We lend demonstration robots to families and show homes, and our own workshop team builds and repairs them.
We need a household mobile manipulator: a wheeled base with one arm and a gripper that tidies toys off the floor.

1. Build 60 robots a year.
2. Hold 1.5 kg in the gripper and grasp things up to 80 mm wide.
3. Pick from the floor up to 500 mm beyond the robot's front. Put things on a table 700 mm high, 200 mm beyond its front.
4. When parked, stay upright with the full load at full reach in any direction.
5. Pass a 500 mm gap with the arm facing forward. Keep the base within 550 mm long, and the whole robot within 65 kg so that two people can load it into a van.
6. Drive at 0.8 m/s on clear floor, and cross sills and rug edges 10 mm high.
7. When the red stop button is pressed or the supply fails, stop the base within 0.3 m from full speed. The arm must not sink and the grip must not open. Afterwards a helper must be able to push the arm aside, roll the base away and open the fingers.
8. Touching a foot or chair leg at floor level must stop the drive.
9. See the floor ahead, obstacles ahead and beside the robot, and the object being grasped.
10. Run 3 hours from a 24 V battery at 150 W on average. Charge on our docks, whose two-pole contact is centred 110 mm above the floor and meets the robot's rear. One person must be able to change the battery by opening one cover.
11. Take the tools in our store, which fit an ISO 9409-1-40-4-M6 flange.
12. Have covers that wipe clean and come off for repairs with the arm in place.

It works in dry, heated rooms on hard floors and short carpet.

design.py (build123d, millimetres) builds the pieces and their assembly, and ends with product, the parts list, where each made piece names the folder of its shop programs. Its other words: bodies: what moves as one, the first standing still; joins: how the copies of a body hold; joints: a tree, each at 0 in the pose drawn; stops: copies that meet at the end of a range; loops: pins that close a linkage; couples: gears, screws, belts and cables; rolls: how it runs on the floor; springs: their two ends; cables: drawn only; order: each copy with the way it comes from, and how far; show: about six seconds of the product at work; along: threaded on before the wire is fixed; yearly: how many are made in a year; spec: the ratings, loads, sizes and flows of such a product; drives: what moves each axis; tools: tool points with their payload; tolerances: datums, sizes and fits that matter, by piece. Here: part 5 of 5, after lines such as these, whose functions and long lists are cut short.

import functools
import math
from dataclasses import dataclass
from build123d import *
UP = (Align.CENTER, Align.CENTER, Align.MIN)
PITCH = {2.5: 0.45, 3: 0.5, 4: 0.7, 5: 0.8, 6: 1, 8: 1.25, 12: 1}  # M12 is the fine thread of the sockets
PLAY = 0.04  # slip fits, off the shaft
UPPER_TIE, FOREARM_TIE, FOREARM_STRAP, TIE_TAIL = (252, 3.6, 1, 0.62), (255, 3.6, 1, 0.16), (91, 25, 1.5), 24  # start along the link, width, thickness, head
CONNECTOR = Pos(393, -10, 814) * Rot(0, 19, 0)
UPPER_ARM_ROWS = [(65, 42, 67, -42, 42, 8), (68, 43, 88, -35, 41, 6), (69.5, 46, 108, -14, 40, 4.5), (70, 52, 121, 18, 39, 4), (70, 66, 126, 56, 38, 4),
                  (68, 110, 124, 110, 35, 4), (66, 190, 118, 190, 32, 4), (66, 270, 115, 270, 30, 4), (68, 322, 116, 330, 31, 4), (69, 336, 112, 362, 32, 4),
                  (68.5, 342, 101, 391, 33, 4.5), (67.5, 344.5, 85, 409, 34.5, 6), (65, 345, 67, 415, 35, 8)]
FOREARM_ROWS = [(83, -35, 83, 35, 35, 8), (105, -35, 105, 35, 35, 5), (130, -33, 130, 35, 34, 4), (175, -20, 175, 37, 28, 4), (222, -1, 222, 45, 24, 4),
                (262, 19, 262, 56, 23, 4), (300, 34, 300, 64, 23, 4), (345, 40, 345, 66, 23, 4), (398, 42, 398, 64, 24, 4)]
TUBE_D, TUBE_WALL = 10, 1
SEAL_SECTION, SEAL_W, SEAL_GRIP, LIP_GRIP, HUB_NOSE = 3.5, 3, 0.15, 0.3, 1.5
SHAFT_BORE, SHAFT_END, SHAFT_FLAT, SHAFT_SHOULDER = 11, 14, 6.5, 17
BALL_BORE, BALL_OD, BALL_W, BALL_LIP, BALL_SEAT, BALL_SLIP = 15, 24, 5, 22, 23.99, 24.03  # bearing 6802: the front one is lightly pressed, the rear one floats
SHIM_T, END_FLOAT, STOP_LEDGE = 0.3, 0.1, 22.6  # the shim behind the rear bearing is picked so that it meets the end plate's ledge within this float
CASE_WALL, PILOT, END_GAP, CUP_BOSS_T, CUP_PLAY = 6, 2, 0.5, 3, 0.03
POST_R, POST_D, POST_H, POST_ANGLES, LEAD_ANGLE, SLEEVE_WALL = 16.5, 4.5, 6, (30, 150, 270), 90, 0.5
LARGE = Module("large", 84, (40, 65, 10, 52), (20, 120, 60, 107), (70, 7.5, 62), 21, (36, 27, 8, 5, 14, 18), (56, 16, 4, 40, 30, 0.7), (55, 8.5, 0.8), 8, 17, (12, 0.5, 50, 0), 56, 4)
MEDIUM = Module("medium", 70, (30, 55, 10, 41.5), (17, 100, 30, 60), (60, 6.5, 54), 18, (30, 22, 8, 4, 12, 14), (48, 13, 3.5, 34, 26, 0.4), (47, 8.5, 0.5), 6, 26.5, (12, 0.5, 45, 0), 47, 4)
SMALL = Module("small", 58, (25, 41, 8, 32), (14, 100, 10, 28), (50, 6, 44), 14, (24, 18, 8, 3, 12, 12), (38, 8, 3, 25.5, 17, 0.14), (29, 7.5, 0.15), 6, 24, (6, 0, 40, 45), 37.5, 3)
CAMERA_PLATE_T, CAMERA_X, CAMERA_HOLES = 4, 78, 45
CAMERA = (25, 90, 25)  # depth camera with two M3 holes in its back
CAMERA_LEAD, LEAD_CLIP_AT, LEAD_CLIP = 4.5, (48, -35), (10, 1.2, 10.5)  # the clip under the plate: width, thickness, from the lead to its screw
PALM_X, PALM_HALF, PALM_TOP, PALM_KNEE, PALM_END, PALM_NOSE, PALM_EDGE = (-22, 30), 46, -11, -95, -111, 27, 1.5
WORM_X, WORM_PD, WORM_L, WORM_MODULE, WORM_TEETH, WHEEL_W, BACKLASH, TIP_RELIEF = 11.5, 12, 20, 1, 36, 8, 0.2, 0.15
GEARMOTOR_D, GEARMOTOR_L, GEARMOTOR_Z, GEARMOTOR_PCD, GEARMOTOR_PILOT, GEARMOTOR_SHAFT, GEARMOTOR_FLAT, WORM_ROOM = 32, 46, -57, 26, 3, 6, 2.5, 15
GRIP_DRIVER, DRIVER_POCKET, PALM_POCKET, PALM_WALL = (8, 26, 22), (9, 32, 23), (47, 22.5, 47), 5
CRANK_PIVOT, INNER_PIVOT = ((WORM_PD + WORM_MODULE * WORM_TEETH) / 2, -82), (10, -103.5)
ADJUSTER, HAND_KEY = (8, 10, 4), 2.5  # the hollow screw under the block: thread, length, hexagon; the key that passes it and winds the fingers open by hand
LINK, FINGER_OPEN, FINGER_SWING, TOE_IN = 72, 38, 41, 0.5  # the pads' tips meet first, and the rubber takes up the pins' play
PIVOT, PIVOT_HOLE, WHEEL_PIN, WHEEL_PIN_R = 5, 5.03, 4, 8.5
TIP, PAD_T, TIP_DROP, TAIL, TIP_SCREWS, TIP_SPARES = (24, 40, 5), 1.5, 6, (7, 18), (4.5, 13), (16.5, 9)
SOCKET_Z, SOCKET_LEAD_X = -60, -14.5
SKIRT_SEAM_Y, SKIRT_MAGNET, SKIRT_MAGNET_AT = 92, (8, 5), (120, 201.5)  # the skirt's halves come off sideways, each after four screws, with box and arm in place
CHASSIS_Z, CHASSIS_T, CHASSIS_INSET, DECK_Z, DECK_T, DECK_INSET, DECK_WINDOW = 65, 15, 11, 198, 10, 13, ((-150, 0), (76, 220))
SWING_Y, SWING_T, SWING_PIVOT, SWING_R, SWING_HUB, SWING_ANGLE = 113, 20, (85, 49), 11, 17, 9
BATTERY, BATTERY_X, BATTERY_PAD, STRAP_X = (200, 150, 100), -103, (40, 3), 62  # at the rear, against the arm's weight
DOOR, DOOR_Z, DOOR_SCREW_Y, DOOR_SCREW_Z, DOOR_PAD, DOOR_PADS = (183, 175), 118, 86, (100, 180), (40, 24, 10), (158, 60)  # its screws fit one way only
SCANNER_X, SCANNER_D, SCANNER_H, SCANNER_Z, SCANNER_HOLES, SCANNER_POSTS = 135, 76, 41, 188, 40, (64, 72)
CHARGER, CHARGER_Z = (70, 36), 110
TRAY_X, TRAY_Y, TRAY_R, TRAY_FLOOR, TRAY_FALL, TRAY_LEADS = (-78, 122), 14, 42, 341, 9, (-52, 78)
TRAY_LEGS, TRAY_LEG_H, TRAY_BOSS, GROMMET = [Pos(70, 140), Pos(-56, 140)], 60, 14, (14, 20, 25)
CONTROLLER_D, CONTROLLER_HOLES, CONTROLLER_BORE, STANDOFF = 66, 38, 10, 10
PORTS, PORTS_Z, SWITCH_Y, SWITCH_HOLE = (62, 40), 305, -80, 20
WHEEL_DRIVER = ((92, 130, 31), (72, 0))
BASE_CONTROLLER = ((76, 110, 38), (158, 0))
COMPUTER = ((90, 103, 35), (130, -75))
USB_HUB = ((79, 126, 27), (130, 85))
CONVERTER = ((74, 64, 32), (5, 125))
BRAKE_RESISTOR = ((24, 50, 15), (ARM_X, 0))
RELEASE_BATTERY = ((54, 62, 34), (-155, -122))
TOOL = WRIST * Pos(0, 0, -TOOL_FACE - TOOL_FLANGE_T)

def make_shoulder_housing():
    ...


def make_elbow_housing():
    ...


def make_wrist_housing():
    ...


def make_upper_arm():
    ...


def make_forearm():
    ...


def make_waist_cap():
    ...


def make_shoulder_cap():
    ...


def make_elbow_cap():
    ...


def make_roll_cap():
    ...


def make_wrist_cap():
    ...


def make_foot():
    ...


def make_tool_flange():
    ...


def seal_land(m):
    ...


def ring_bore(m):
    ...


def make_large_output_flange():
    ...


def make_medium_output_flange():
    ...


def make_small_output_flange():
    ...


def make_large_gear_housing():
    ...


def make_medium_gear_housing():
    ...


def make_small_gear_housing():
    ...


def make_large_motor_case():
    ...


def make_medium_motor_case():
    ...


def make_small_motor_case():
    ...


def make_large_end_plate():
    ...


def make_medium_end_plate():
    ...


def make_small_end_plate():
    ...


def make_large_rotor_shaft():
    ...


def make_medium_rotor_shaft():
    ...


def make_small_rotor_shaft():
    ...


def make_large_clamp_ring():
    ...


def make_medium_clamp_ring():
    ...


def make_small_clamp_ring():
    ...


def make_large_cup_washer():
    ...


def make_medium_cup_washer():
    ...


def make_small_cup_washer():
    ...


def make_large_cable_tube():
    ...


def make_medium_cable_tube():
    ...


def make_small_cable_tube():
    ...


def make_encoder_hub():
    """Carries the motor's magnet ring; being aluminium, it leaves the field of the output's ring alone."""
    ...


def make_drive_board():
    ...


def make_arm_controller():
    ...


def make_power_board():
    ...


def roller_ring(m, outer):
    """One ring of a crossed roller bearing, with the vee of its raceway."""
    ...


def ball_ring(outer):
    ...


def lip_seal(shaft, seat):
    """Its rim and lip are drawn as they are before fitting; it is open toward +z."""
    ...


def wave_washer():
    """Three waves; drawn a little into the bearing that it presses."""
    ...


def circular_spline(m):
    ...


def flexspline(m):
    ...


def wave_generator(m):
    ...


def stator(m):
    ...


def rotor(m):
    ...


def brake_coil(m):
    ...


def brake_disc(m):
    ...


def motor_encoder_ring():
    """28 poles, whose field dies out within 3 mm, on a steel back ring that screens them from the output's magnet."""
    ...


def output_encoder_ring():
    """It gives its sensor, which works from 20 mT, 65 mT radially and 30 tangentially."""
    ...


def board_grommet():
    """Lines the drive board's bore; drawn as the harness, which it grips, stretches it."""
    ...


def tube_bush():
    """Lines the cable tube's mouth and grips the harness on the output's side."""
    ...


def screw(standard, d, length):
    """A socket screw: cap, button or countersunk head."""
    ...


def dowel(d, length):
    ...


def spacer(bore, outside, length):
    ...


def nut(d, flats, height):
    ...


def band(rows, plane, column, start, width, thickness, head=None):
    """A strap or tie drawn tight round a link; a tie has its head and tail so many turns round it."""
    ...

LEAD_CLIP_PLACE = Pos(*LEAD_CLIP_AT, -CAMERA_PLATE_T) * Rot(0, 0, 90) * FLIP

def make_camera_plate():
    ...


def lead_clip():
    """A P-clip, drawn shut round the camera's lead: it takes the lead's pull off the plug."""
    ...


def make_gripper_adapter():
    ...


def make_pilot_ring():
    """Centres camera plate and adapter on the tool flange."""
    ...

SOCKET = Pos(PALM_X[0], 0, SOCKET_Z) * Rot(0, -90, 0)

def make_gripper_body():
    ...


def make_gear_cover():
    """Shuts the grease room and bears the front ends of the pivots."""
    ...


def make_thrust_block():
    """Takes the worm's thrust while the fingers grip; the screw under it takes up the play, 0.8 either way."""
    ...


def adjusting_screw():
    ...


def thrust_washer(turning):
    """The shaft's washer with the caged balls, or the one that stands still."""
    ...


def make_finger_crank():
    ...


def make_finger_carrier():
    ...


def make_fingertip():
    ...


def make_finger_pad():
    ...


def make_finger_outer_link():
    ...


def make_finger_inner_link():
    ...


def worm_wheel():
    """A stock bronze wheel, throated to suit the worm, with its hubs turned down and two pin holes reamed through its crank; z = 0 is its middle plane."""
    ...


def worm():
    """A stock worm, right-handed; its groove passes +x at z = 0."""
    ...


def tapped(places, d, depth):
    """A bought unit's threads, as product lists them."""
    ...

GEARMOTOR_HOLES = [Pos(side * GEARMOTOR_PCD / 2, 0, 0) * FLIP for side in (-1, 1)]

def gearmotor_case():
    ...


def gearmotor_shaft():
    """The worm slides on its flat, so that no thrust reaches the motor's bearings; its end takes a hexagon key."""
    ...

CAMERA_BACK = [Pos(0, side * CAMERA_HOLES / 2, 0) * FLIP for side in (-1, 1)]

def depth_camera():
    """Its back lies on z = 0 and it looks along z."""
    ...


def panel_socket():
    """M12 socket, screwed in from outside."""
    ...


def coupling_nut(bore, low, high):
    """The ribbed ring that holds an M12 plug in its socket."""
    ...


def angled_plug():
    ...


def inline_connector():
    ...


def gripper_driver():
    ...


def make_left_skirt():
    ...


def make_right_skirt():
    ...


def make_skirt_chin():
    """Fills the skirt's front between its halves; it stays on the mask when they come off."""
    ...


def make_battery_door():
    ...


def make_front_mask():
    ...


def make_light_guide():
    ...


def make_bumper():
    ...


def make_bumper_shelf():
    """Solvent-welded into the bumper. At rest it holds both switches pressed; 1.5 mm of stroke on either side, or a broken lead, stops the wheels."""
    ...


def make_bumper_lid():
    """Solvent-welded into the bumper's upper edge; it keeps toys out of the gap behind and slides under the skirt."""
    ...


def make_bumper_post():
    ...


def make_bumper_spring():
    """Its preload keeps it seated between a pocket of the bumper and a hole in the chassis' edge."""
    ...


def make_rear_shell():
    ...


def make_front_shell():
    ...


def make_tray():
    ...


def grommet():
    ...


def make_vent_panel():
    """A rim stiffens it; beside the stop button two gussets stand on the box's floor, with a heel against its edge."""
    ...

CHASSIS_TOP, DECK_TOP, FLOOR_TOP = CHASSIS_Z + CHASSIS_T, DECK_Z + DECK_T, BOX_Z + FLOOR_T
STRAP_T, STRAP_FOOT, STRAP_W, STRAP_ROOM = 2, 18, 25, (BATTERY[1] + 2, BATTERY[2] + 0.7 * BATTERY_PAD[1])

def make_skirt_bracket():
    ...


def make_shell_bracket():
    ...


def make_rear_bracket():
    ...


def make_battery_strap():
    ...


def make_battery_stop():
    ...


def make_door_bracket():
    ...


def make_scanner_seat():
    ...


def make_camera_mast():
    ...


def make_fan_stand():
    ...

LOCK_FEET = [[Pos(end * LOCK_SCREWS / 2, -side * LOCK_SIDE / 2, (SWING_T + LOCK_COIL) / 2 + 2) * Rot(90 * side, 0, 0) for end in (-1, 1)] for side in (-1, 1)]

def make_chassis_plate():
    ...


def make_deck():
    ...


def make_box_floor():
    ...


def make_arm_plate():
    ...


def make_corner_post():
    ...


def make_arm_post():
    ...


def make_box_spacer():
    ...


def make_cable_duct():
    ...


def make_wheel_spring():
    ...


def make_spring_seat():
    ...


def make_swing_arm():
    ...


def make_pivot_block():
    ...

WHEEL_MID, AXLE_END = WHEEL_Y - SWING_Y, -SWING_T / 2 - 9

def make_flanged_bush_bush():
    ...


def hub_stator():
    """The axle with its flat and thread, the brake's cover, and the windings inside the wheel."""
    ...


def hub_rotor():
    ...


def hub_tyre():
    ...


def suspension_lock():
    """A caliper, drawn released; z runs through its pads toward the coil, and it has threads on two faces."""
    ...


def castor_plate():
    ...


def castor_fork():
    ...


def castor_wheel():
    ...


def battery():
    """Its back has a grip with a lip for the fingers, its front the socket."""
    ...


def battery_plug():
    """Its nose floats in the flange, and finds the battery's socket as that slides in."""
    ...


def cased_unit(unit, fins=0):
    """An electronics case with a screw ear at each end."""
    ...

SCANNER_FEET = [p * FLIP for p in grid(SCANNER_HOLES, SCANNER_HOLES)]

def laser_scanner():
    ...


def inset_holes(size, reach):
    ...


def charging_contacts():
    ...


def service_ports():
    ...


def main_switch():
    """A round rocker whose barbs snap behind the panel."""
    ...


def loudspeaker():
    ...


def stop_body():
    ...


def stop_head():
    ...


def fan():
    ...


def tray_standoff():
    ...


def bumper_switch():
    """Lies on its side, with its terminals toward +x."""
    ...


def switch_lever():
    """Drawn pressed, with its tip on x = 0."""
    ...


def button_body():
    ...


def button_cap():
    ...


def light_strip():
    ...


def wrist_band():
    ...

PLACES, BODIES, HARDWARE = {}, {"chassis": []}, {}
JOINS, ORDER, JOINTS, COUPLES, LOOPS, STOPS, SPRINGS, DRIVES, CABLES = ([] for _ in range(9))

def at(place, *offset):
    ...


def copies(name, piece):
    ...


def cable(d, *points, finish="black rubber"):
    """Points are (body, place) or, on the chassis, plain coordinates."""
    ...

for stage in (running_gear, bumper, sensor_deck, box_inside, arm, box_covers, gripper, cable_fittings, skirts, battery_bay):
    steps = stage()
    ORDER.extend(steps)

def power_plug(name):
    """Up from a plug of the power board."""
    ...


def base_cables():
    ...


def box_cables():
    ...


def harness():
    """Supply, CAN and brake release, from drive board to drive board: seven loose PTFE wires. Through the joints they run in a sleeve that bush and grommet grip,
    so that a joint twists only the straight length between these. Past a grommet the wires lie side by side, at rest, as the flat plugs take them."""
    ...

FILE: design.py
def outside_cables():
    """To the gripper and the wrist camera, tied to upper arm and forearm. Both bow out behind the arm, 530 long where a turned and lowered arm asks 490, and slide in the grommet.
    Past the forearm's tie both hang in loops for a whole turn of the tool each way: the camera's is 480 long to its clip where 440 are asked, the gripper's 520 for 505."""
    on = lambda body, *points: [(body, p) for p in points]
    hole = lambda dx: [(TRAY_LEADS[0] + dx, TRAY_LEADS[1], z) for z in (318, 338)]
    cable(5.5, *power_plug("gripper"), (-164, 56, 296), (-130, 120, 308), (-96, 140, 304), (-74, 110, 298), *hole(-3.5), (-62, 84, 378), (-118, 140, 420), *on("upper arm", (-154, 190, 480), (-108, 190, 574), (-16, 137, 671), (41, 86, 739), (44, 52, 778)),
          *on("elbow", (62, -14, 802), (104, -42, 838), (143, -46, 882)), *on("forearm", (192, -36, 934), (242, -14, 956), (295, 18, 963), (340, 46, 956), (403, -17, 964), (428, -32, 916), at(CONNECTOR, 0, 0, 60)), *on("connector", at(CONNECTOR, 0, 0, 44)))
    cable(5.5, *on("connector", at(CONNECTOR, 0, 0, -44)), *on("forearm", at(CONNECTOR, 0, 0, -54), (372, 10, 726)), *on("hand", (375, 38, 698), (385, 56, 683), (403, 56, 680), (424, 36, 691), at(TOOL * SOCKET, -40, 0, 22.5), at(TOOL * SOCKET, -28, 0, 21.5)))
    pocket, lid = PALM_TOP - DRIVER_POCKET[2], PALM_TOP + 2
    for lead in (((PALM_X[0] + 5, SOCKET_Z), (SOCKET_LEAD_X, SOCKET_Z + 5), (SOCKET_LEAD_X, pocket)), ((SOCKET_LEAD_X, pocket + GRIP_DRIVER[2]), (SOCKET_LEAD_X + 4, lid), (0, lid), (WORM_X - 4, GEARMOTOR_Z + GEARMOTOR_L))):
        cable(3, *on("hand", *(at(TOOL, x, 0, z) for x, z in lead)))
    cable(CAMERA_LEAD, (100, 85, FLOOR_TOP + USB_HUB[0][2]), (80, 85, 286), (40, 124, 292), (-6, 128, 294), (-30, 96, 298), *hole(3.5), (-44, 96, 376), (-36, 164, 408), *on("upper arm", (-14, 236, 474), (-1, 232, 566), (14, 171, 671), (41, 93, 739), (48, 50, 774)),
          *on("elbow", (78, -18, 800), (120, -40, 834), (160, -42, 880)), *on("forearm", (204, -32, 928), (250, -10, 952), (296, 26, 960), (340, 53, 955), (403, 31, 961), (462, -34, 968)),
          *on("wrist", (486, -105, 954), (498, -134, 925), (515, -134, 895), (522, -104, 863)), *on("hand", (515, -60, 836), (515, -20, 807),
          *(at(TOOL * LEAD_CLIP_PLACE, 0, along, CAMERA_LEAD / 2 + LEAD_CLIP[1]) for along in (-LEAD_CLIP[0], -LEAD_CLIP[0] / 2, CAMERA_X - CAMERA[0] / 2 - LEAD_CLIP_AT[0]))))


for loom in (base_cables, box_cables, harness, outside_cables):
    loom()

REACH = {"shoulder": 52, "elbow": 12, "wrist pitch": -64}
SHOW = [{"move": {"roll": 250}, "seconds": 1}, {"move": {**REACH, "tool roll": 60}, "seconds": 1.3}, {"move": {"gripper": 1100}, "seconds": 0.6},
        {"move": {"shoulder": 15, "elbow": -5, "wrist pitch": -10, "tool roll": 0}, "seconds": 1.1}, {"move": {"waist": -70, "forearm roll": 20}, "seconds": 1}, {"move": {"gripper": 0}, "seconds": 0.6},
        {"move": {joint: 0 for joint in (*REACH, "waist", "forearm roll")}, "seconds": 1}]


# ================================================================ Parts list

WHITE, BLACK, BRIGHT = "#f4f5f7 paint", "black anodised", "aluminium"
AL, SHEET_AL, CAST_AL, STEEL = "aluminium 6061-T6", "aluminium 5052-H32", "aluminium A356", "mild steel S235"


def made(material, finish, *names):
    return {name: {"folder": name.lower().replace(" ", "_"), "material": material, "finish": finish} for name in names}


def bought(what, material, finish, grams, **more):
    return {"bought": what, "material": material, "finish": finish, "grams": grams, **more}


def thread(male, d, low, high):
    return [{"male": male, "d": d, "pitch": 1 if d > 8 else PITCH[d], "from": [0, 0, low], "to": [0, 0, high]}]


def module_pieces(m, roller_grams, gear_grams, motor_grams, brake_grams):
    sized = lambda name: f"{m.name.capitalize()} {name}"
    roller = "crossed roller bearing {} x {} x {}, split outer ring, sealed".format(*m.roller)
    gear = "strain wave reducer, high-torque cup component set {}, {} to 1, for {} N m on average and {} at peak".format(*m.gear)
    motor = f"frameless torque motor {m.motor[0]} x {m.motor[1]}, bore {m.motor[4]}, {m.motor[5]} N m, 24 V"
    brake = f"spring-applied brake {m.brake[2]} N m, 24 V, bore {SHAFT_END} with a flat, {m.brake[0]} x {m.brake[1]}"
    return {**made("aluminium 7075-T6", "grey anodised", sized("output flange")), **made(AL, BRIGHT, *map(sized, ("gear housing", "motor case", "end plate"))), **made(AL, BRIGHT if m is LARGE else BLACK, sized("clamp ring")),
            **made("steel C45", "steel", sized("rotor shaft")), **made(STEEL, "steel", sized("cup washer")), **made("stainless steel 304", "stainless steel", sized("cable tube")),
            sized("roller bearing outer ring"): bought(roller, "bearing steel", "ground steel", roller_grams[0]), sized("roller bearing inner ring"): bought(roller, "bearing steel", "ground steel", roller_grams[1]),
            sized("lip seal"): bought(f"single-lip grease seal {seal_land(m):g} x {ring_bore(m):g} x {SEAL_W}, NBR", "rubber NBR", "black rubber", 2),
            sized("circular spline"): bought(gear, "cast iron", "grey steel", gear_grams[0]), sized("flexspline"): bought(gear, "alloy steel", "bright steel", gear_grams[1]),
            sized("wave generator"): bought(gear, "bearing steel", "bright steel", gear_grams[2]),
            sized("motor stator"): bought(motor, "laminated silicon steel", "copper", motor_grams[0]), sized("motor rotor"): bought(motor, "steel ring with neodymium magnets", "nickel", motor_grams[1]),
            sized("brake coil"): bought(brake, STEEL, "zinc steel", brake_grams), sized("brake disc"): bought(brake, "steel", "grey steel", 6)}


HUB_MOTOR = "hub servo motor 6.5 inch, 24 V 150 W, 6 N m, with spring-applied brake of 8 N m, encoder and tyre"
CASTOR_NAME = "swivel castor with a 50 mm polyurethane wheel, 65 high, trail 15, plate 50 x 50, for 40 kg"
STOP_NAME = "emergency stop button for a 16 mm hole, mushroom 30 mm, 2 NC, 24 V 3 A"
GEARMOTOR = "flat brushless motor with Hall sensors on a two-stage planetary gear, 32 mm, 24 V 25 W, 0.65 N m, 2.1 at peak, 350 rpm"
PLUG_NAME, INLINE_NAME = "M12 angled plug, 8 poles", "M12 inline plug and socket on the cable, 8 poles"
THRUST_NAME = "thrust ball bearing F6-12M, 6 x 12 x 4.5"
BUTTON_NAME, SWITCH_NAME = "momentary push button for a 16 mm hole, 1 NO, 24 V 3 A", "subminiature microswitch with lever, 20 x 10, 24 V 1 A"
PIECES = {
    **made(STEEL, "black paint", "Chassis plate", "Deck"), **made(STEEL, "zinc steel", "Skirt bracket", "Shell bracket", "Rear bracket", "Battery strap", "Battery stop", "Door bracket", "Fan stand", "Corner post", "Arm plate"),
    **made(AL, BRIGHT, "Swing arm", "Pivot block", "Spring seat", "Bumper post", "Encoder hub", "Pilot ring", "Arm post", "Camera plate", "Finger crank", "Fingertip"), **made(AL, BLACK, "Box floor", "Box spacer", "Gripper body", "Gear cover", "Finger carrier", "Finger outer link", "Finger inner link"),
    **made(SHEET_AL, BLACK, "Scanner seat", "Camera mast"), **made(SHEET_AL, BRIGHT, "Gripper adapter"), **made(SHEET_AL, WHITE, "Battery door"), **made("spring steel", "steel", "Wheel spring", "Bumper spring"),
    **made("PVC", "black plastic", "Cable duct"), **made("ABS", "white plastic", "Bumper shelf"), **made("ABS", WHITE, "Left skirt", "Right skirt", "Skirt chin", "Bumper", "Bumper lid", "Rear shell", "Front shell"), **made("PA12", WHITE, "Tray", "Vent panel"), **made("PA12", "black paint", "Front mask"),
    **made("acrylic", "#19d2f0 plastic", "Light guide"), **made(AL, WHITE, "Foot", "Tool flange"), **made(CAST_AL, WHITE, "Shoulder housing", "Upper arm", "Elbow housing", "Forearm", "Wrist housing"),
    **made("PA12", "black paint", "Waist cap", "Shoulder cap", "Elbow cap", "Roll cap", "Wrist cap"), **made("FR4", "green", "Drive board", "Arm controller", "Power board"),
    **made("steel C45", "steel", "Thrust block"), **made("rubber", "#b4b8bf rubber", "Finger pad"),
    **module_pieces(LARGE, (88, 62), (115, 42, 72), (165, 65), 115), **module_pieces(MEDIUM, (71, 49), (70, 28, 46), (100, 40), 80), **module_pieces(SMALL, (28, 19), (42, 14, 26), (42, 15), 25),
    "Ball bearing outer ring": {"bought": "BEARING 6802"}, "Ball bearing inner ring": {"bought": "BEARING 6802"},
    "Motor encoder ring": bought("magnet ring of 28 poles on a steel back ring, for an off-axis motor encoder, 22 x 27 x 3", "neodymium on steel", "dark grey", 4),
    "Output encoder ring": bought("magnet ring 10 x 15 x 2.5, magnetised across, for an off-axis absolute encoder", "neodymium", "nickel", 1.8),
    "Tube seal": bought("single-lip grease seal 10 x 14 x 3, NBR", "rubber NBR", "black rubber", 0.3),
    "Wave washer": bought("wave spring washer 18.5 x 22.2 x 0.25 for a ball bearing, 2 high, 25 N at 1", "spring steel", "steel", 0.3, flexible=True),
    "Bearing shim": bought("shim ring 19 x 23.9, 0.3 nominal, picked in steps of 0.05", "spring steel", "steel", 0.4),
    "Board grommet": bought("silicone grommet 3.5 for a 6 mm hole in 1.6", "silicone", "black rubber", 0.13), "Tube bush": bought("silicone cable bush 3.5 for an 8 mm bore", "silicone", "black rubber", 0.3),
    "Drive board spacer": bought("spacer sleeve 2.7 x 4.5 x 6", "brass", "nickel", 0.5), "Board spacer": bought("spacer sleeve 3.2 x 6 x 10", "brass", "nickel", 1.7),

    "Scanner spacer": bought("spacer sleeve 3.2 x 6 x 10", "aluminium", BLACK, 0.6), "Link spacer": bought("spacer sleeve 5.1 x 8 x 4", "brass", "brass", 0.8),
    "Tray standoff": bought("hexagon standoff M4 x 60, male to female", "brass", "nickel", 21, threads=thread(True, 4, -6, 0) + thread(False, 4, TRAY_LEG_H - 10, TRAY_LEG_H)),
    "Pivot bush": bought("flanged plain bush 10 x 12 x 10, flange 18, plastic", "filled pa6 with solid lubricant", "dark grey plastic", 0.71), "Skirt magnet": {"bought": "MAGNET 8x5"},
    "Suspension lock": bought("spring-applied caliper brake for a 20 mm rail, floating, holds 250 N, released by 24 V 10 W and kept open by 3, closes after 0.6 s", "steel", "zinc steel", 500, threads=tapped(sum(LOCK_FEET, []), 5, 12)),
    "Axle nut, thread lock": {"bought": "ISO4035 M12x1"},
    "Hub motor stator": bought(HUB_MOTOR, "steel", "steel", 2000, threads=thread(True, 12, AXLE_END, 0.5 - SWING_T / 2)), "Hub motor rotor": bought(HUB_MOTOR, "aluminium", "black paint", 1000),
    "Tyre": bought(HUB_MOTOR, "rubber", "black rubber", 400), "Castor plate": bought(CASTOR_NAME, "zinc steel", "zinc steel", 72), "Castor fork": bought(CASTOR_NAME, "zinc steel", "zinc steel", 85),
    "Castor wheel": bought(CASTOR_NAME, "rubber", "grey rubber", 33), "Battery": bought("lithium battery pack 24 V 20 Ah, 40 A, with protection board, thermistor, grip and blind-mate socket", "PVC", "blue plastic", 4600),
    "Battery plug": bought("floating blind-mate battery plug, 2 poles, 40 A", "PA6", "black plastic", 25), "Brake resistor": bought("aluminium-cased braking resistor 15 ohm 50 W", "aluminium", BRIGHT, 45),
    "Wheel driver": bought("two-channel servo driver 24 V, 2 x 15 A, with two brake outputs and a release input for them, CAN", "aluminium", BLACK, 430), "Base controller": bought("navigation controller 24 V 8 W with gyro, CAN, USB, Ethernet, switch inputs and three monitored relay channels", "aluminium", BLACK, 380),
    "Computer": bought("embedded computer 12 V 25 W with fan, two CAN ports, audio and Ethernet", "aluminium", BLACK, 450), "USB hub": bought("industrial USB 3 hub, 7 ports, 12 V", "steel", "black paint", 350),
    "Release battery": bought("lithium battery pack 24 V 0.75 Ah, 3 A, with protection board, in a case with two screw ears", "PA6", "black plastic", 200),
    "Converter": bought("DC converter 24 V to 12 V 10 A", "aluminium", BRIGHT, 280), "Fan": bought("fan 60 x 15, 24 V 2 W", "PBT", "black plastic", 40),
    "Laser scanner": bought("laser scanner 360 degrees, 25 m, 5 V 2 W", "PC", "black plastic", 190, threads=tapped(SCANNER_FEET, 3, 7)),
    "Depth camera": bought("stereo depth camera 90 x 25 x 25, USB 3, 5 V 3 W", "aluminium", "#26282c paint", 75, threads=tapped(CAMERA_BACK, 3, 5)),
    "Charging contacts": bought("docking contact block, 2 poles, 30 V 10 A", "PA6", "black plastic", 70, threads=tapped(inset_holes(CHARGER, 8), 4, 7)),
    "Service ports": bought("panel sockets for Ethernet, video and two USB", "ABS", "black plastic", 60, threads=tapped(inset_holes(PORTS, 7), 3, 7)),
    "Main switch": bought("round rocker switch 20 mm, 24 V 10 A", "PA6", "black plastic", 6), "Loudspeaker": bought("loudspeaker 40 mm, 4 ohm 3 W, with bezel", "steel", "black plastic", 35),
    "Stop button body": bought(STOP_NAME, "PA6", "grey plastic", 10, threads=thread(True, 16, -12, -0.5)), "Stop button head": bought(STOP_NAME, "PA6", "#c0182a plastic", 6),
    "Stop button nut": bought("fixing ring M16x1", "PA6", "grey plastic", 1.5, threads=thread(False, 16, 0, 4)),
    "Push button body": bought(BUTTON_NAME, "stainless steel", "stainless steel", 11, threads=thread(True, 16, -15, -0.5)), "Push button cap": bought(BUTTON_NAME, "stainless steel", "stainless steel", 2),
    "Push button nut": bought("panel nut M16x1", "brass", "nickel", 2.5, threads=thread(False, 16, 0, 3)),
    "Bumper switch": bought(SWITCH_NAME, "PBT", "black plastic", 1.8), "Bumper switch lever": bought(SWITCH_NAME, "stainless steel", "stainless steel", 0.2),
    "Light strip": bought("LED strip, cyan, 12 V 1 W", "flexible circuit", "#19d2f0 plastic", 2),
    "Gripper motor case": bought(GEARMOTOR, "steel", "steel", 200, threads=tapped(GEARMOTOR_HOLES, 3, 6)), "Gripper motor shaft": bought(GEARMOTOR, "steel", "steel", 10),
    "Gripper driver": bought("potted servo driver for a brushless motor, 24 V 4 A, CAN", "epoxy", "black plastic", 8),
    "Worm": bought("hardened and ground worm, module 1, one start, right-handed, with hub, bore 6 with a flat", "case-hardening steel 16MnCr5", "steel", 15),
    "Worm wheel": bought("throated worm wheel, module 1, 36 teeth, CuSn12Ni", "phosphor bronze", "bronze", 78),
    "Adjusting screw, thread lock": bought("hollow set screw M8x10 with a through hexagon", "steel", "blackened steel", 2.5, threads=thread(True, ADJUSTER[0], -ADJUSTER[1], 0)),
    "Lead clip": bought("P-clip for a 4.5 mm lead, 10 wide, for M4", "PA6", "black plastic", 0.55),
    "Gripper socket": bought("M12 panel socket, 8 poles", "brass", "nickel", 14, threads=thread(True, 12, -5, 0) + thread(True, 12, 4, 12)),
    "Gripper plug": bought(PLUG_NAME, "TPU", "black plastic", 11), "Gripper plug nut": bought(PLUG_NAME, "brass", "nickel", 5, threads=thread(False, 12, 4, 12)),
    "Inline connector": bought(INLINE_NAME, "TPU", "black plastic", 24), "Inline connector nut": bought(INLINE_NAME, "brass", "nickel", 6),
    "Lead sleeve": bought("silicone sleeve 3 x 4 x 6", "silicone", "white rubber", 0.04), "Wide lead sleeve": bought("silicone sleeve 4 x 5 x 6", "silicone", "white rubber", 0.05),
    "Grommet": bought("cable grommet 14 for a 20 mm hole", "rubber EPDM", "black rubber", 2),
    "Battery pad": bought("soft polyurethane foam pad 40 x 25 x 3, self-adhesive", "foam", "black foam", 0.2), "Door pad": bought("soft polyurethane foam pad 40 x 24 x 10, self-adhesive", "foam", "black foam", 0.7),
    "Thrust bearing shaft washer": bought(THRUST_NAME, "bearing steel", "ground steel", 1.3), "Thrust bearing housing washer": bought(THRUST_NAME, "bearing steel", "ground steel", 0.8),
    "Wrist band": bought("silicone band 55 x 7", "silicone", "black rubber", 1.3), "Forearm strap": bought("hook-and-loop strap 25 mm", "fabric", "black fabric", 4),
    "Upper arm tie": bought("cable tie 3.6 x 250", "PA6", "white plastic", 1, flexible=True), "Forearm tie": bought("cable tie 3.6 x 200", "PA6", "white plastic", 1, flexible=True),
    **{name: {"bought": standard, "finish": "zinc steel"} for name, standard in HARDWARE.items()},
}

if __name__ == "__main__":
    assembly = Compound(children=[
        *copies("Chassis plate", make_chassis_plate()),  # Chassis plate
        *copies("Castor plate", castor_plate()),  # Castor plate
        *copies("Castor fork", castor_fork()),  # Castor fork
        *copies("Castor wheel", castor_wheel()),  # Castor wheel
        *copies("Swing arm", make_swing_arm()),  # Swing arm
        *copies("Pivot block", make_pivot_block()),  # Pivot block
        *copies("Pivot bush", make_flanged_bush_bush()),  # Pivot bush
        *copies("Hub motor stator", hub_stator()),  # Hub motor stator
        *copies("Hub motor rotor", hub_rotor()),  # Hub motor rotor
        *copies("Tyre", hub_tyre()),  # Tyre
        *copies("Axle nut, thread lock", nut(12, 18, 6)),  # Axle nut, thread lock
        *copies("Spring seat", make_spring_seat()),  # Spring seat
        *copies("Wheel spring", make_wheel_spring()),  # Wheel spring
        *copies("Suspension lock", suspension_lock()),  # Suspension lock
        *copies("Battery strap", make_battery_strap()),  # Battery strap
        *copies("Battery pad", Box(STRAP_W, *BATTERY_PAD, align=UP)),  # Battery pad
        *copies("Skirt bracket", make_skirt_bracket()),  # Skirt bracket
        *copies("Door bracket", make_door_bracket()),  # Door bracket
        *copies("Battery stop", make_battery_stop()),  # Battery stop
        *copies("Battery plug", battery_plug()),  # Battery plug
        *copies("Corner post", make_corner_post()),  # Corner post
        *copies("Wheel driver", cased_unit(WHEEL_DRIVER, 9)),  # Wheel driver
        *copies("Base controller", cased_unit(BASE_CONTROLLER)),  # Base controller
        *copies("Right skirt", make_right_skirt()),  # Right skirt
        *copies("Left skirt", make_left_skirt()),  # Left skirt
        *copies("Skirt chin", make_skirt_chin()),  # Skirt chin
        *copies("Skirt magnet", Cylinder(SKIRT_MAGNET[0] / 2, SKIRT_MAGNET[1], align=UP)),  # Skirt magnet
        *copies("Front mask", make_front_mask()),  # Front mask
        *copies("Bumper", make_bumper()),  # Bumper
        *copies("Bumper shelf", make_bumper_shelf()),  # Bumper shelf
        *copies("Bumper lid", make_bumper_lid()),  # Bumper lid
        *copies("Bumper post", make_bumper_post()),  # Bumper post
        *copies("Bumper spring", make_bumper_spring()),  # Bumper spring
        *copies("Bumper switch", bumper_switch()),  # Bumper switch
        *copies("Bumper switch lever", switch_lever()),  # Bumper switch lever
        *copies("Light guide", make_light_guide()),  # Light guide
        *copies("Light strip", light_strip()),  # Light strip
        *copies("Scanner seat", make_scanner_seat()),  # Scanner seat
        *copies("Laser scanner", laser_scanner()),  # Laser scanner
        *copies("Depth camera", depth_camera()),  # Depth camera
        *copies("Scanner spacer", spacer(3.2, 6, DECK_Z - SCANNER_Z)),  # Scanner spacer
        *copies("Deck", make_deck()),  # Deck
        *copies("Cable duct", make_cable_duct()),  # Cable duct
        *copies("Fan stand", make_fan_stand()),  # Fan stand
        *copies("Fan", fan()),  # Fan
        *copies("Box floor", make_box_floor()),  # Box floor
        *copies("Shell bracket", make_shell_bracket()),  # Shell bracket
        *copies("Rear bracket", make_rear_bracket()),  # Rear bracket
        *copies("Camera mast", make_camera_mast()),  # Camera mast
        *copies("Computer", cased_unit(COMPUTER, 12)),  # Computer
        *copies("USB hub", cased_unit(USB_HUB)),  # USB hub
        *copies("Converter", cased_unit(CONVERTER, 8)),  # Converter
        *copies("Brake resistor", cased_unit(BRAKE_RESISTOR, 3)),  # Brake resistor
        *copies("Release battery", cased_unit(RELEASE_BATTERY)),  # Release battery
        *copies("Board spacer", spacer(3.2, 6, STANDOFF)),  # Board spacer
        *copies("Power board", make_power_board()),  # Power board
        *copies("Tray standoff", tray_standoff()),  # Tray standoff
        *copies("Arm plate", make_arm_plate()),  # Arm plate
        *copies("Arm controller", make_arm_controller()),  # Arm controller
        *copies("Box spacer", make_box_spacer()),  # Box spacer
        *copies("Arm post", make_arm_post()),  # Arm post
        *copies("Shoulder housing", make_shoulder_housing()),  # Shoulder housing
        *copies("Elbow housing", make_elbow_housing()),  # Elbow housing
        *copies("Wrist housing", make_wrist_housing()),  # Wrist housing
        *copies("Upper arm", make_upper_arm()),  # Upper arm
        *copies("Forearm", make_forearm()),  # Forearm
        *copies("Wrist band", wrist_band()),  # Wrist band
        *copies("Tray", make_tray()),  # Tray
        *copies("Grommet", grommet()),  # Grommet
        *copies("Foot", make_foot()),  # Foot
        *copies("Large rotor shaft", make_large_rotor_shaft()),  # Large rotor shaft
        *copies("Large motor rotor", rotor(LARGE)),  # Large motor rotor
        *copies("Large motor case", make_large_motor_case()),  # Large motor case
        *copies("Large motor stator", stator(LARGE)),  # Large motor stator
        *copies("Large end plate", make_large_end_plate()),  # Large end plate
        *copies("Ball bearing outer ring", ball_ring(True)),  # Ball bearing outer ring
        *copies("Ball bearing inner ring", ball_ring(False)),  # Ball bearing inner ring
        *copies("Large wave generator", wave_generator(LARGE)),  # Large wave generator
        *copies("Large flexspline", flexspline(LARGE)),  # Large flexspline
        *copies("Large brake disc", brake_disc(LARGE)),  # Large brake disc
        *copies("Encoder hub", make_encoder_hub()),  # Encoder hub
        *copies("Motor encoder ring", motor_encoder_ring()),  # Motor encoder ring
        *copies("Large clamp ring", make_large_clamp_ring()),  # Large clamp ring
        *copies("Large lip seal", lip_seal(seal_land(LARGE), ring_bore(LARGE))),  # Large lip seal
        *copies("Large output flange", make_large_output_flange()),  # Large output flange
        *copies("Large cable tube", make_large_cable_tube()),  # Large cable tube
        *copies("Output encoder ring", output_encoder_ring()),  # Output encoder ring
        *copies("Lead sleeve", spacer(SMALL.lead, SMALL.lead_hole - PLAY, CASE_WALL)),  # Lead sleeve
        *copies("Wide lead sleeve", spacer(LARGE.lead, LARGE.lead_hole - PLAY, CASE_WALL)),  # Wide lead sleeve
        *copies("Tube seal", lip_seal(TUBE_D, SHAFT_END)),  # Tube seal
        *copies("Wave washer", wave_washer()),  # Wave washer
        *copies("Bearing shim", spacer(19, BALL_OD - 0.1, SHIM_T)),  # Bearing shim
        *copies("Large gear housing", make_large_gear_housing()),  # Large gear housing
        *copies("Large roller bearing outer ring", roller_ring(LARGE, True)),  # Large roller bearing outer ring
        *copies("Large roller bearing inner ring", roller_ring(LARGE, False)),  # Large roller bearing inner ring
        *copies("Large cup washer", make_large_cup_washer()),  # Large cup washer
        *copies("Large circular spline", circular_spline(LARGE)),  # Large circular spline
        *copies("Large brake coil", brake_coil(LARGE)),  # Large brake coil
        *copies("Drive board spacer", spacer(2.7, POST_D, POST_H)),  # Drive board spacer
        *copies("Drive board", make_drive_board()),  # Drive board
        *copies("Board grommet", board_grommet()),  # Board grommet
        *copies("Tube bush", tube_bush()),  # Tube bush
        *copies("Medium rotor shaft", make_medium_rotor_shaft()),  # Medium rotor shaft
        *copies("Medium motor rotor", rotor(MEDIUM)),  # Medium motor rotor
        *copies("Medium motor case", make_medium_motor_case()),  # Medium motor case
        *copies("Medium motor stator", stator(MEDIUM)),  # Medium motor stator
        *copies("Medium end plate", make_medium_end_plate()),  # Medium end plate
        *copies("Medium wave generator", wave_generator(MEDIUM)),  # Medium wave generator
        *copies("Medium flexspline", flexspline(MEDIUM)),  # Medium flexspline
        *copies("Medium brake disc", brake_disc(MEDIUM)),  # Medium brake disc
        *copies("Medium clamp ring", make_medium_clamp_ring()),  # Medium clamp ring
        *copies("Medium lip seal", lip_seal(seal_land(MEDIUM), ring_bore(MEDIUM))),  # Medium lip seal
        *copies("Medium output flange", make_medium_output_flange()),  # Medium output flange
        *copies("Medium cable tube", make_medium_cable_tube()),  # Medium cable tube
        *copies("Medium gear housing", make_medium_gear_housing()),  # Medium gear housing
        *copies("Medium roller bearing outer ring", roller_ring(MEDIUM, True)),  # Medium roller bearing outer ring
        *copies("Medium roller bearing inner ring", roller_ring(MEDIUM, False)),  # Medium roller bearing inner ring
        *copies("Medium cup washer", make_medium_cup_washer()),  # Medium cup washer
        *copies("Medium circular spline", circular_spline(MEDIUM)),  # Medium circular spline
        *copies("Medium brake coil", brake_coil(MEDIUM)),  # Medium brake coil
        *copies("Small rotor shaft", make_small_rotor_shaft()),  # Small rotor shaft
        *copies("Small motor rotor", rotor(SMALL)),  # Small motor rotor
        *copies("Small motor case", make_small_motor_case()),  # Small motor case
        *copies("Small motor stator", stator(SMALL)),  # Small motor stator
        *copies("Small end plate", make_small_end_plate()),  # Small end plate
        *copies("Small wave generator", wave_generator(SMALL)),  # Small wave generator
        *copies("Small flexspline", flexspline(SMALL)),  # Small flexspline
        *copies("Small brake disc", brake_disc(SMALL)),  # Small brake disc
        *copies("Small clamp ring", make_small_clamp_ring()),  # Small clamp ring
        *copies("Small lip seal", lip_seal(seal_land(SMALL), ring_bore(SMALL))),  # Small lip seal
        *copies("Small output flange", make_small_output_flange()),  # Small output flange
        *copies("Small cable tube", make_small_cable_tube()),  # Small cable tube
        *copies("Small gear housing", make_small_gear_housing()),  # Small gear housing
        *copies("Small roller bearing outer ring", roller_ring(SMALL, True)),  # Small roller bearing outer ring
        *copies("Small roller bearing inner ring", roller_ring(SMALL, False)),  # Small roller bearing inner ring
        *copies("Small cup washer", make_small_cup_washer()),  # Small cup washer
        *copies("Small circular spline", circular_spline(SMALL)),  # Small circular spline
        *copies("Small brake coil", brake_coil(SMALL)),  # Small brake coil
        *copies("Tool flange", make_tool_flange()),  # Tool flange
        *copies("Waist cap", make_waist_cap()),  # Waist cap
        *copies("Shoulder cap", make_shoulder_cap()),  # Shoulder cap
        *copies("Elbow cap", make_elbow_cap()),  # Elbow cap
        *copies("Roll cap", make_roll_cap()),  # Roll cap
        *copies("Wrist cap", make_wrist_cap()),  # Wrist cap
        *copies("Rear shell", make_rear_shell()),  # Rear shell
        *copies("Front shell", make_front_shell()),  # Front shell
        *copies("Vent panel", make_vent_panel()),  # Vent panel
        *copies("Main switch", main_switch()),  # Main switch
        *copies("Loudspeaker", loudspeaker()),  # Loudspeaker
        *copies("Service ports", service_ports()),  # Service ports
        *copies("Push button body", button_body()),  # Push button body
        *copies("Push button cap", button_cap()),  # Push button cap
        *copies("Push button nut", nut(16, 19, 3)),  # Push button nut
        *copies("Stop button body", stop_body()),  # Stop button body
        *copies("Stop button head", stop_head()),  # Stop button head
        *copies("Stop button nut", spacer(16, 20, 4)),  # Stop button nut
        *copies("Gripper body", make_gripper_body()),  # Gripper body
        *copies("Gear cover", make_gear_cover()),  # Gear cover
        *copies("Gripper motor case", gearmotor_case()),  # Gripper motor case
        *copies("Gripper motor shaft", gearmotor_shaft()),  # Gripper motor shaft
        *copies("Worm", worm()),  # Worm
        *copies("Thrust bearing shaft washer", thrust_washer(True)),  # Thrust bearing shaft washer
        *copies("Thrust bearing housing washer", thrust_washer(False)),  # Thrust bearing housing washer
        *copies("Thrust block", make_thrust_block()),  # Thrust block
        *copies("Adjusting screw, thread lock", adjusting_screw()),  # Adjusting screw, thread lock
        *copies("Finger crank", make_finger_crank()),  # Finger crank
        *copies("Finger carrier", make_finger_carrier()),  # Finger carrier
        *copies("Worm wheel", worm_wheel()),  # Worm wheel
        *copies("Finger outer link", make_finger_outer_link()),  # Finger outer link
        *copies("Finger inner link", make_finger_inner_link()),  # Finger inner link
        *copies("Fingertip", make_fingertip()),  # Fingertip
        *copies("Finger pad", make_finger_pad()),  # Finger pad
        *copies("Link spacer", spacer(PIVOT + 0.1, 8, 4)),  # Link spacer
        *copies("Gripper socket", panel_socket()),  # Gripper socket
        *copies("Gripper driver", gripper_driver()),  # Gripper driver
        *copies("Pilot ring", make_pilot_ring()),  # Pilot ring
        *copies("Camera plate", make_camera_plate()),  # Camera plate
        *copies("Lead clip", lead_clip()),  # Lead clip
        *copies("Gripper adapter", make_gripper_adapter()),  # Gripper adapter
        *copies("Gripper plug", angled_plug()),  # Gripper plug
        *copies("Gripper plug nut", coupling_nut(12, 4, 13)),  # Gripper plug nut
        *copies("Upper arm tie", band(UPPER_ARM_ROWS, Plane.YZ, 1, *UPPER_TIE)),  # Upper arm tie
        *copies("Forearm tie", band(FOREARM_ROWS, Plane.XY, 0, *FOREARM_TIE)),  # Forearm tie
        *copies("Forearm strap", band(FOREARM_ROWS, Plane.XY, 0, *FOREARM_STRAP)),  # Forearm strap
        *copies("Inline connector", inline_connector()),  # Inline connector
        *copies("Inline connector nut", coupling_nut(13, -8, 8)),  # Inline connector nut
        *copies("Battery", battery()),  # Battery
        *copies("Battery door", make_battery_door()),  # Battery door
        *copies("Door pad", Box(*DOOR_PAD, align=UP)),  # Door pad
        *copies("Charging contacts", charging_contacts()),  # Charging contacts
        *copies("Button screw M3x10, thread lock", screw("ISO7380", 3, 10)),  # Button screw M3x10, thread lock
        *copies("Button screw M3x16", screw("ISO7380", 3, 16)),  # Button screw M3x16
        *copies("Button screw M3x25, thread lock", screw("ISO7380", 3, 25)),  # Button screw M3x25, thread lock
        *copies("Button screw M3x4, thread lock", screw("ISO7380", 3, 4)),  # Button screw M3x4, thread lock
        *copies("Button screw M3x6", screw("ISO7380", 3, 6)),  # Button screw M3x6
        *copies("Button screw M3x6, thread lock", screw("ISO7380", 3, 6)),  # Button screw M3x6, thread lock
        *copies("Button screw M3x8", screw("ISO7380", 3, 8)),  # Button screw M3x8
        *copies("Button screw M4x12", screw("ISO7380", 4, 12)),  # Button screw M4x12
        *copies("Button screw M4x6, thread lock", screw("ISO7380", 4, 6)),  # Button screw M4x6, thread lock
        *copies("Button screw M4x8", screw("ISO7380", 4, 8)),  # Button screw M4x8
        *copies("Button screw M5x10, thread lock", screw("ISO7380", 5, 10)),  # Button screw M5x10, thread lock
        *copies("Button screw M5x20, thread lock", screw("ISO7380", 5, 20)),  # Button screw M5x20, thread lock
        *copies("Button screw M6x14, thread lock", screw("ISO7380", 6, 14)),  # Button screw M6x14, thread lock
        *copies("Button screw M6x20, thread lock", screw("ISO7380", 6, 20)),  # Button screw M6x20, thread lock
        *copies("Cap screw M2.5x12, thread lock", screw("ISO4762", 2.5, 12)),  # Cap screw M2.5x12, thread lock
        *copies("Cap screw M2.5x20, thread lock", screw("ISO4762", 2.5, 20)),  # Cap screw M2.5x20, thread lock
        *copies("Cap screw M3x12, class 12.9, thread lock", screw("ISO4762", 3, 12)),  # Cap screw M3x12, class 12.9, thread lock
        *copies("Cap screw M3x16", screw("ISO4762", 3, 16)),  # Cap screw M3x16
        *copies("Cap screw M3x18", screw("ISO4762", 3, 18)),  # Cap screw M3x18
        *copies("Cap screw M3x40, class 12.9, thread lock", screw("ISO4762", 3, 40)),  # Cap screw M3x40, class 12.9, thread lock
        *copies("Cap screw M3x45, class 12.9, thread lock", screw("ISO4762", 3, 45)),  # Cap screw M3x45, class 12.9, thread lock
        *copies("Cap screw M3x50, class 12.9, thread lock", screw("ISO4762", 3, 50)),  # Cap screw M3x50, class 12.9, thread lock
        *copies("Cap screw M3x8, thread lock", screw("ISO4762", 3, 8)),  # Cap screw M3x8, thread lock
        *copies("Cap screw M4x12", screw("ISO4762", 4, 12)),  # Cap screw M4x12
        *copies("Cap screw M4x12, class 12.9, thread lock", screw("ISO4762", 4, 12)),  # Cap screw M4x12, class 12.9, thread lock
        *copies("Cap screw M4x6, thread lock", screw("ISO4762", 4, 6)),  # Cap screw M4x6, thread lock
        *copies("Cap screw M4x8, thread lock", screw("ISO4762", 4, 8)),  # Cap screw M4x8, thread lock
        *copies("Cap screw M5x10, thread lock", screw("ISO4762", 5, 10)),  # Cap screw M5x10, thread lock
        *copies("Cap screw M5x14, class 12.9, thread lock", screw("ISO4762", 5, 14)),  # Cap screw M5x14, class 12.9, thread lock
        *copies("Cap screw M5x16, thread lock", screw("ISO4762", 5, 16)),  # Cap screw M5x16, thread lock
        *copies("Cap screw M5x20, thread lock", screw("ISO4762", 5, 20)),  # Cap screw M5x20, thread lock
        *copies("Cap screw M5x25, thread lock", screw("ISO4762", 5, 25)),  # Cap screw M5x25, thread lock
        *copies("Cap screw M6x110, thread lock", screw("ISO4762", 6, 110)),  # Cap screw M6x110, thread lock
        *copies("Cap screw M6x25, thread lock", screw("ISO4762", 6, 25)),  # Cap screw M6x25, thread lock
        *copies("Countersunk screw M2.5x8, thread lock", screw("ISO10642", 2.5, 8)),  # Countersunk screw M2.5x8, thread lock
        *copies("Countersunk screw M3x10, thread lock", screw("ISO10642", 3, 10)),  # Countersunk screw M3x10, thread lock
        *copies("Countersunk screw M3x8, thread lock", screw("ISO10642", 3, 8)),  # Countersunk screw M3x8, thread lock
        *copies("Pin 10x40", dowel(10, 40)),  # Pin 10x40
        *copies("Pin 2x4", dowel(2, 4)),  # Pin 2x4
        *copies("Pin 3x10", dowel(3, 10)),  # Pin 3x10
        *copies("Pin 4x18", dowel(4, 18)),  # Pin 4x18
        *copies("Pin 4x20", dowel(4, 20)),  # Pin 4x20
        *copies("Pin 4x35", dowel(4, 35)),  # Pin 4x35
        *copies("Pin 5x16", dowel(5, 16)),  # Pin 5x16
        *copies("Pin 5x50", dowel(5, 50)),  # Pin 5x50
        *copies("Pin 6x14", dowel(6, 14)),  # Pin 6x14
        *copies("Set screw M6x10, thread lock", screw("ISO4026", 6, 10)),  # Set screw M6x10, thread lock
    ])

product = {
    "name": "Floor-tidying mobile manipulator robot",
    "yearly": 60,
    "pieces": PIECES,
    "bodies": BODIES,
    "joins": JOINS,
    "joints": JOINTS,
    "couples": COUPLES,
    "loops": LOOPS,
    "stops": STOPS,
    "springs": SPRINGS,
    "drives": DRIVES,
    "tools": [{"on": "Gripper body-1", "at": at(TOOL, 0, 0, INNER_PIVOT[1] - LINK - TIP_DROP - TIP[1] / 2), "payload_kg": 1.5}],  # between the shut pads; 3 kg at the flange, less gripper and camera
    "rolls": {"along": [1, 0, 0], "wheels": [["right wheel", "Tyre-1"], ["left wheel", "Tyre-2"], *([f"castor {k} wheel", f"Castor wheel-{k}"] for k in range(1, 5))]},
    "cables": CABLES,
    "order": ORDER,
    "show": SHOW,
    # Pin holes that pass through two pieces get their last cut at assembly, through both
    "tolerances": {"together": [["Finger crank", "Finger outer link"], ["Gripper body", "Gear cover"]]},
    "spec": {"grams": 52000, "volts": 24, "watts": 150, "run_hours": 3},
}
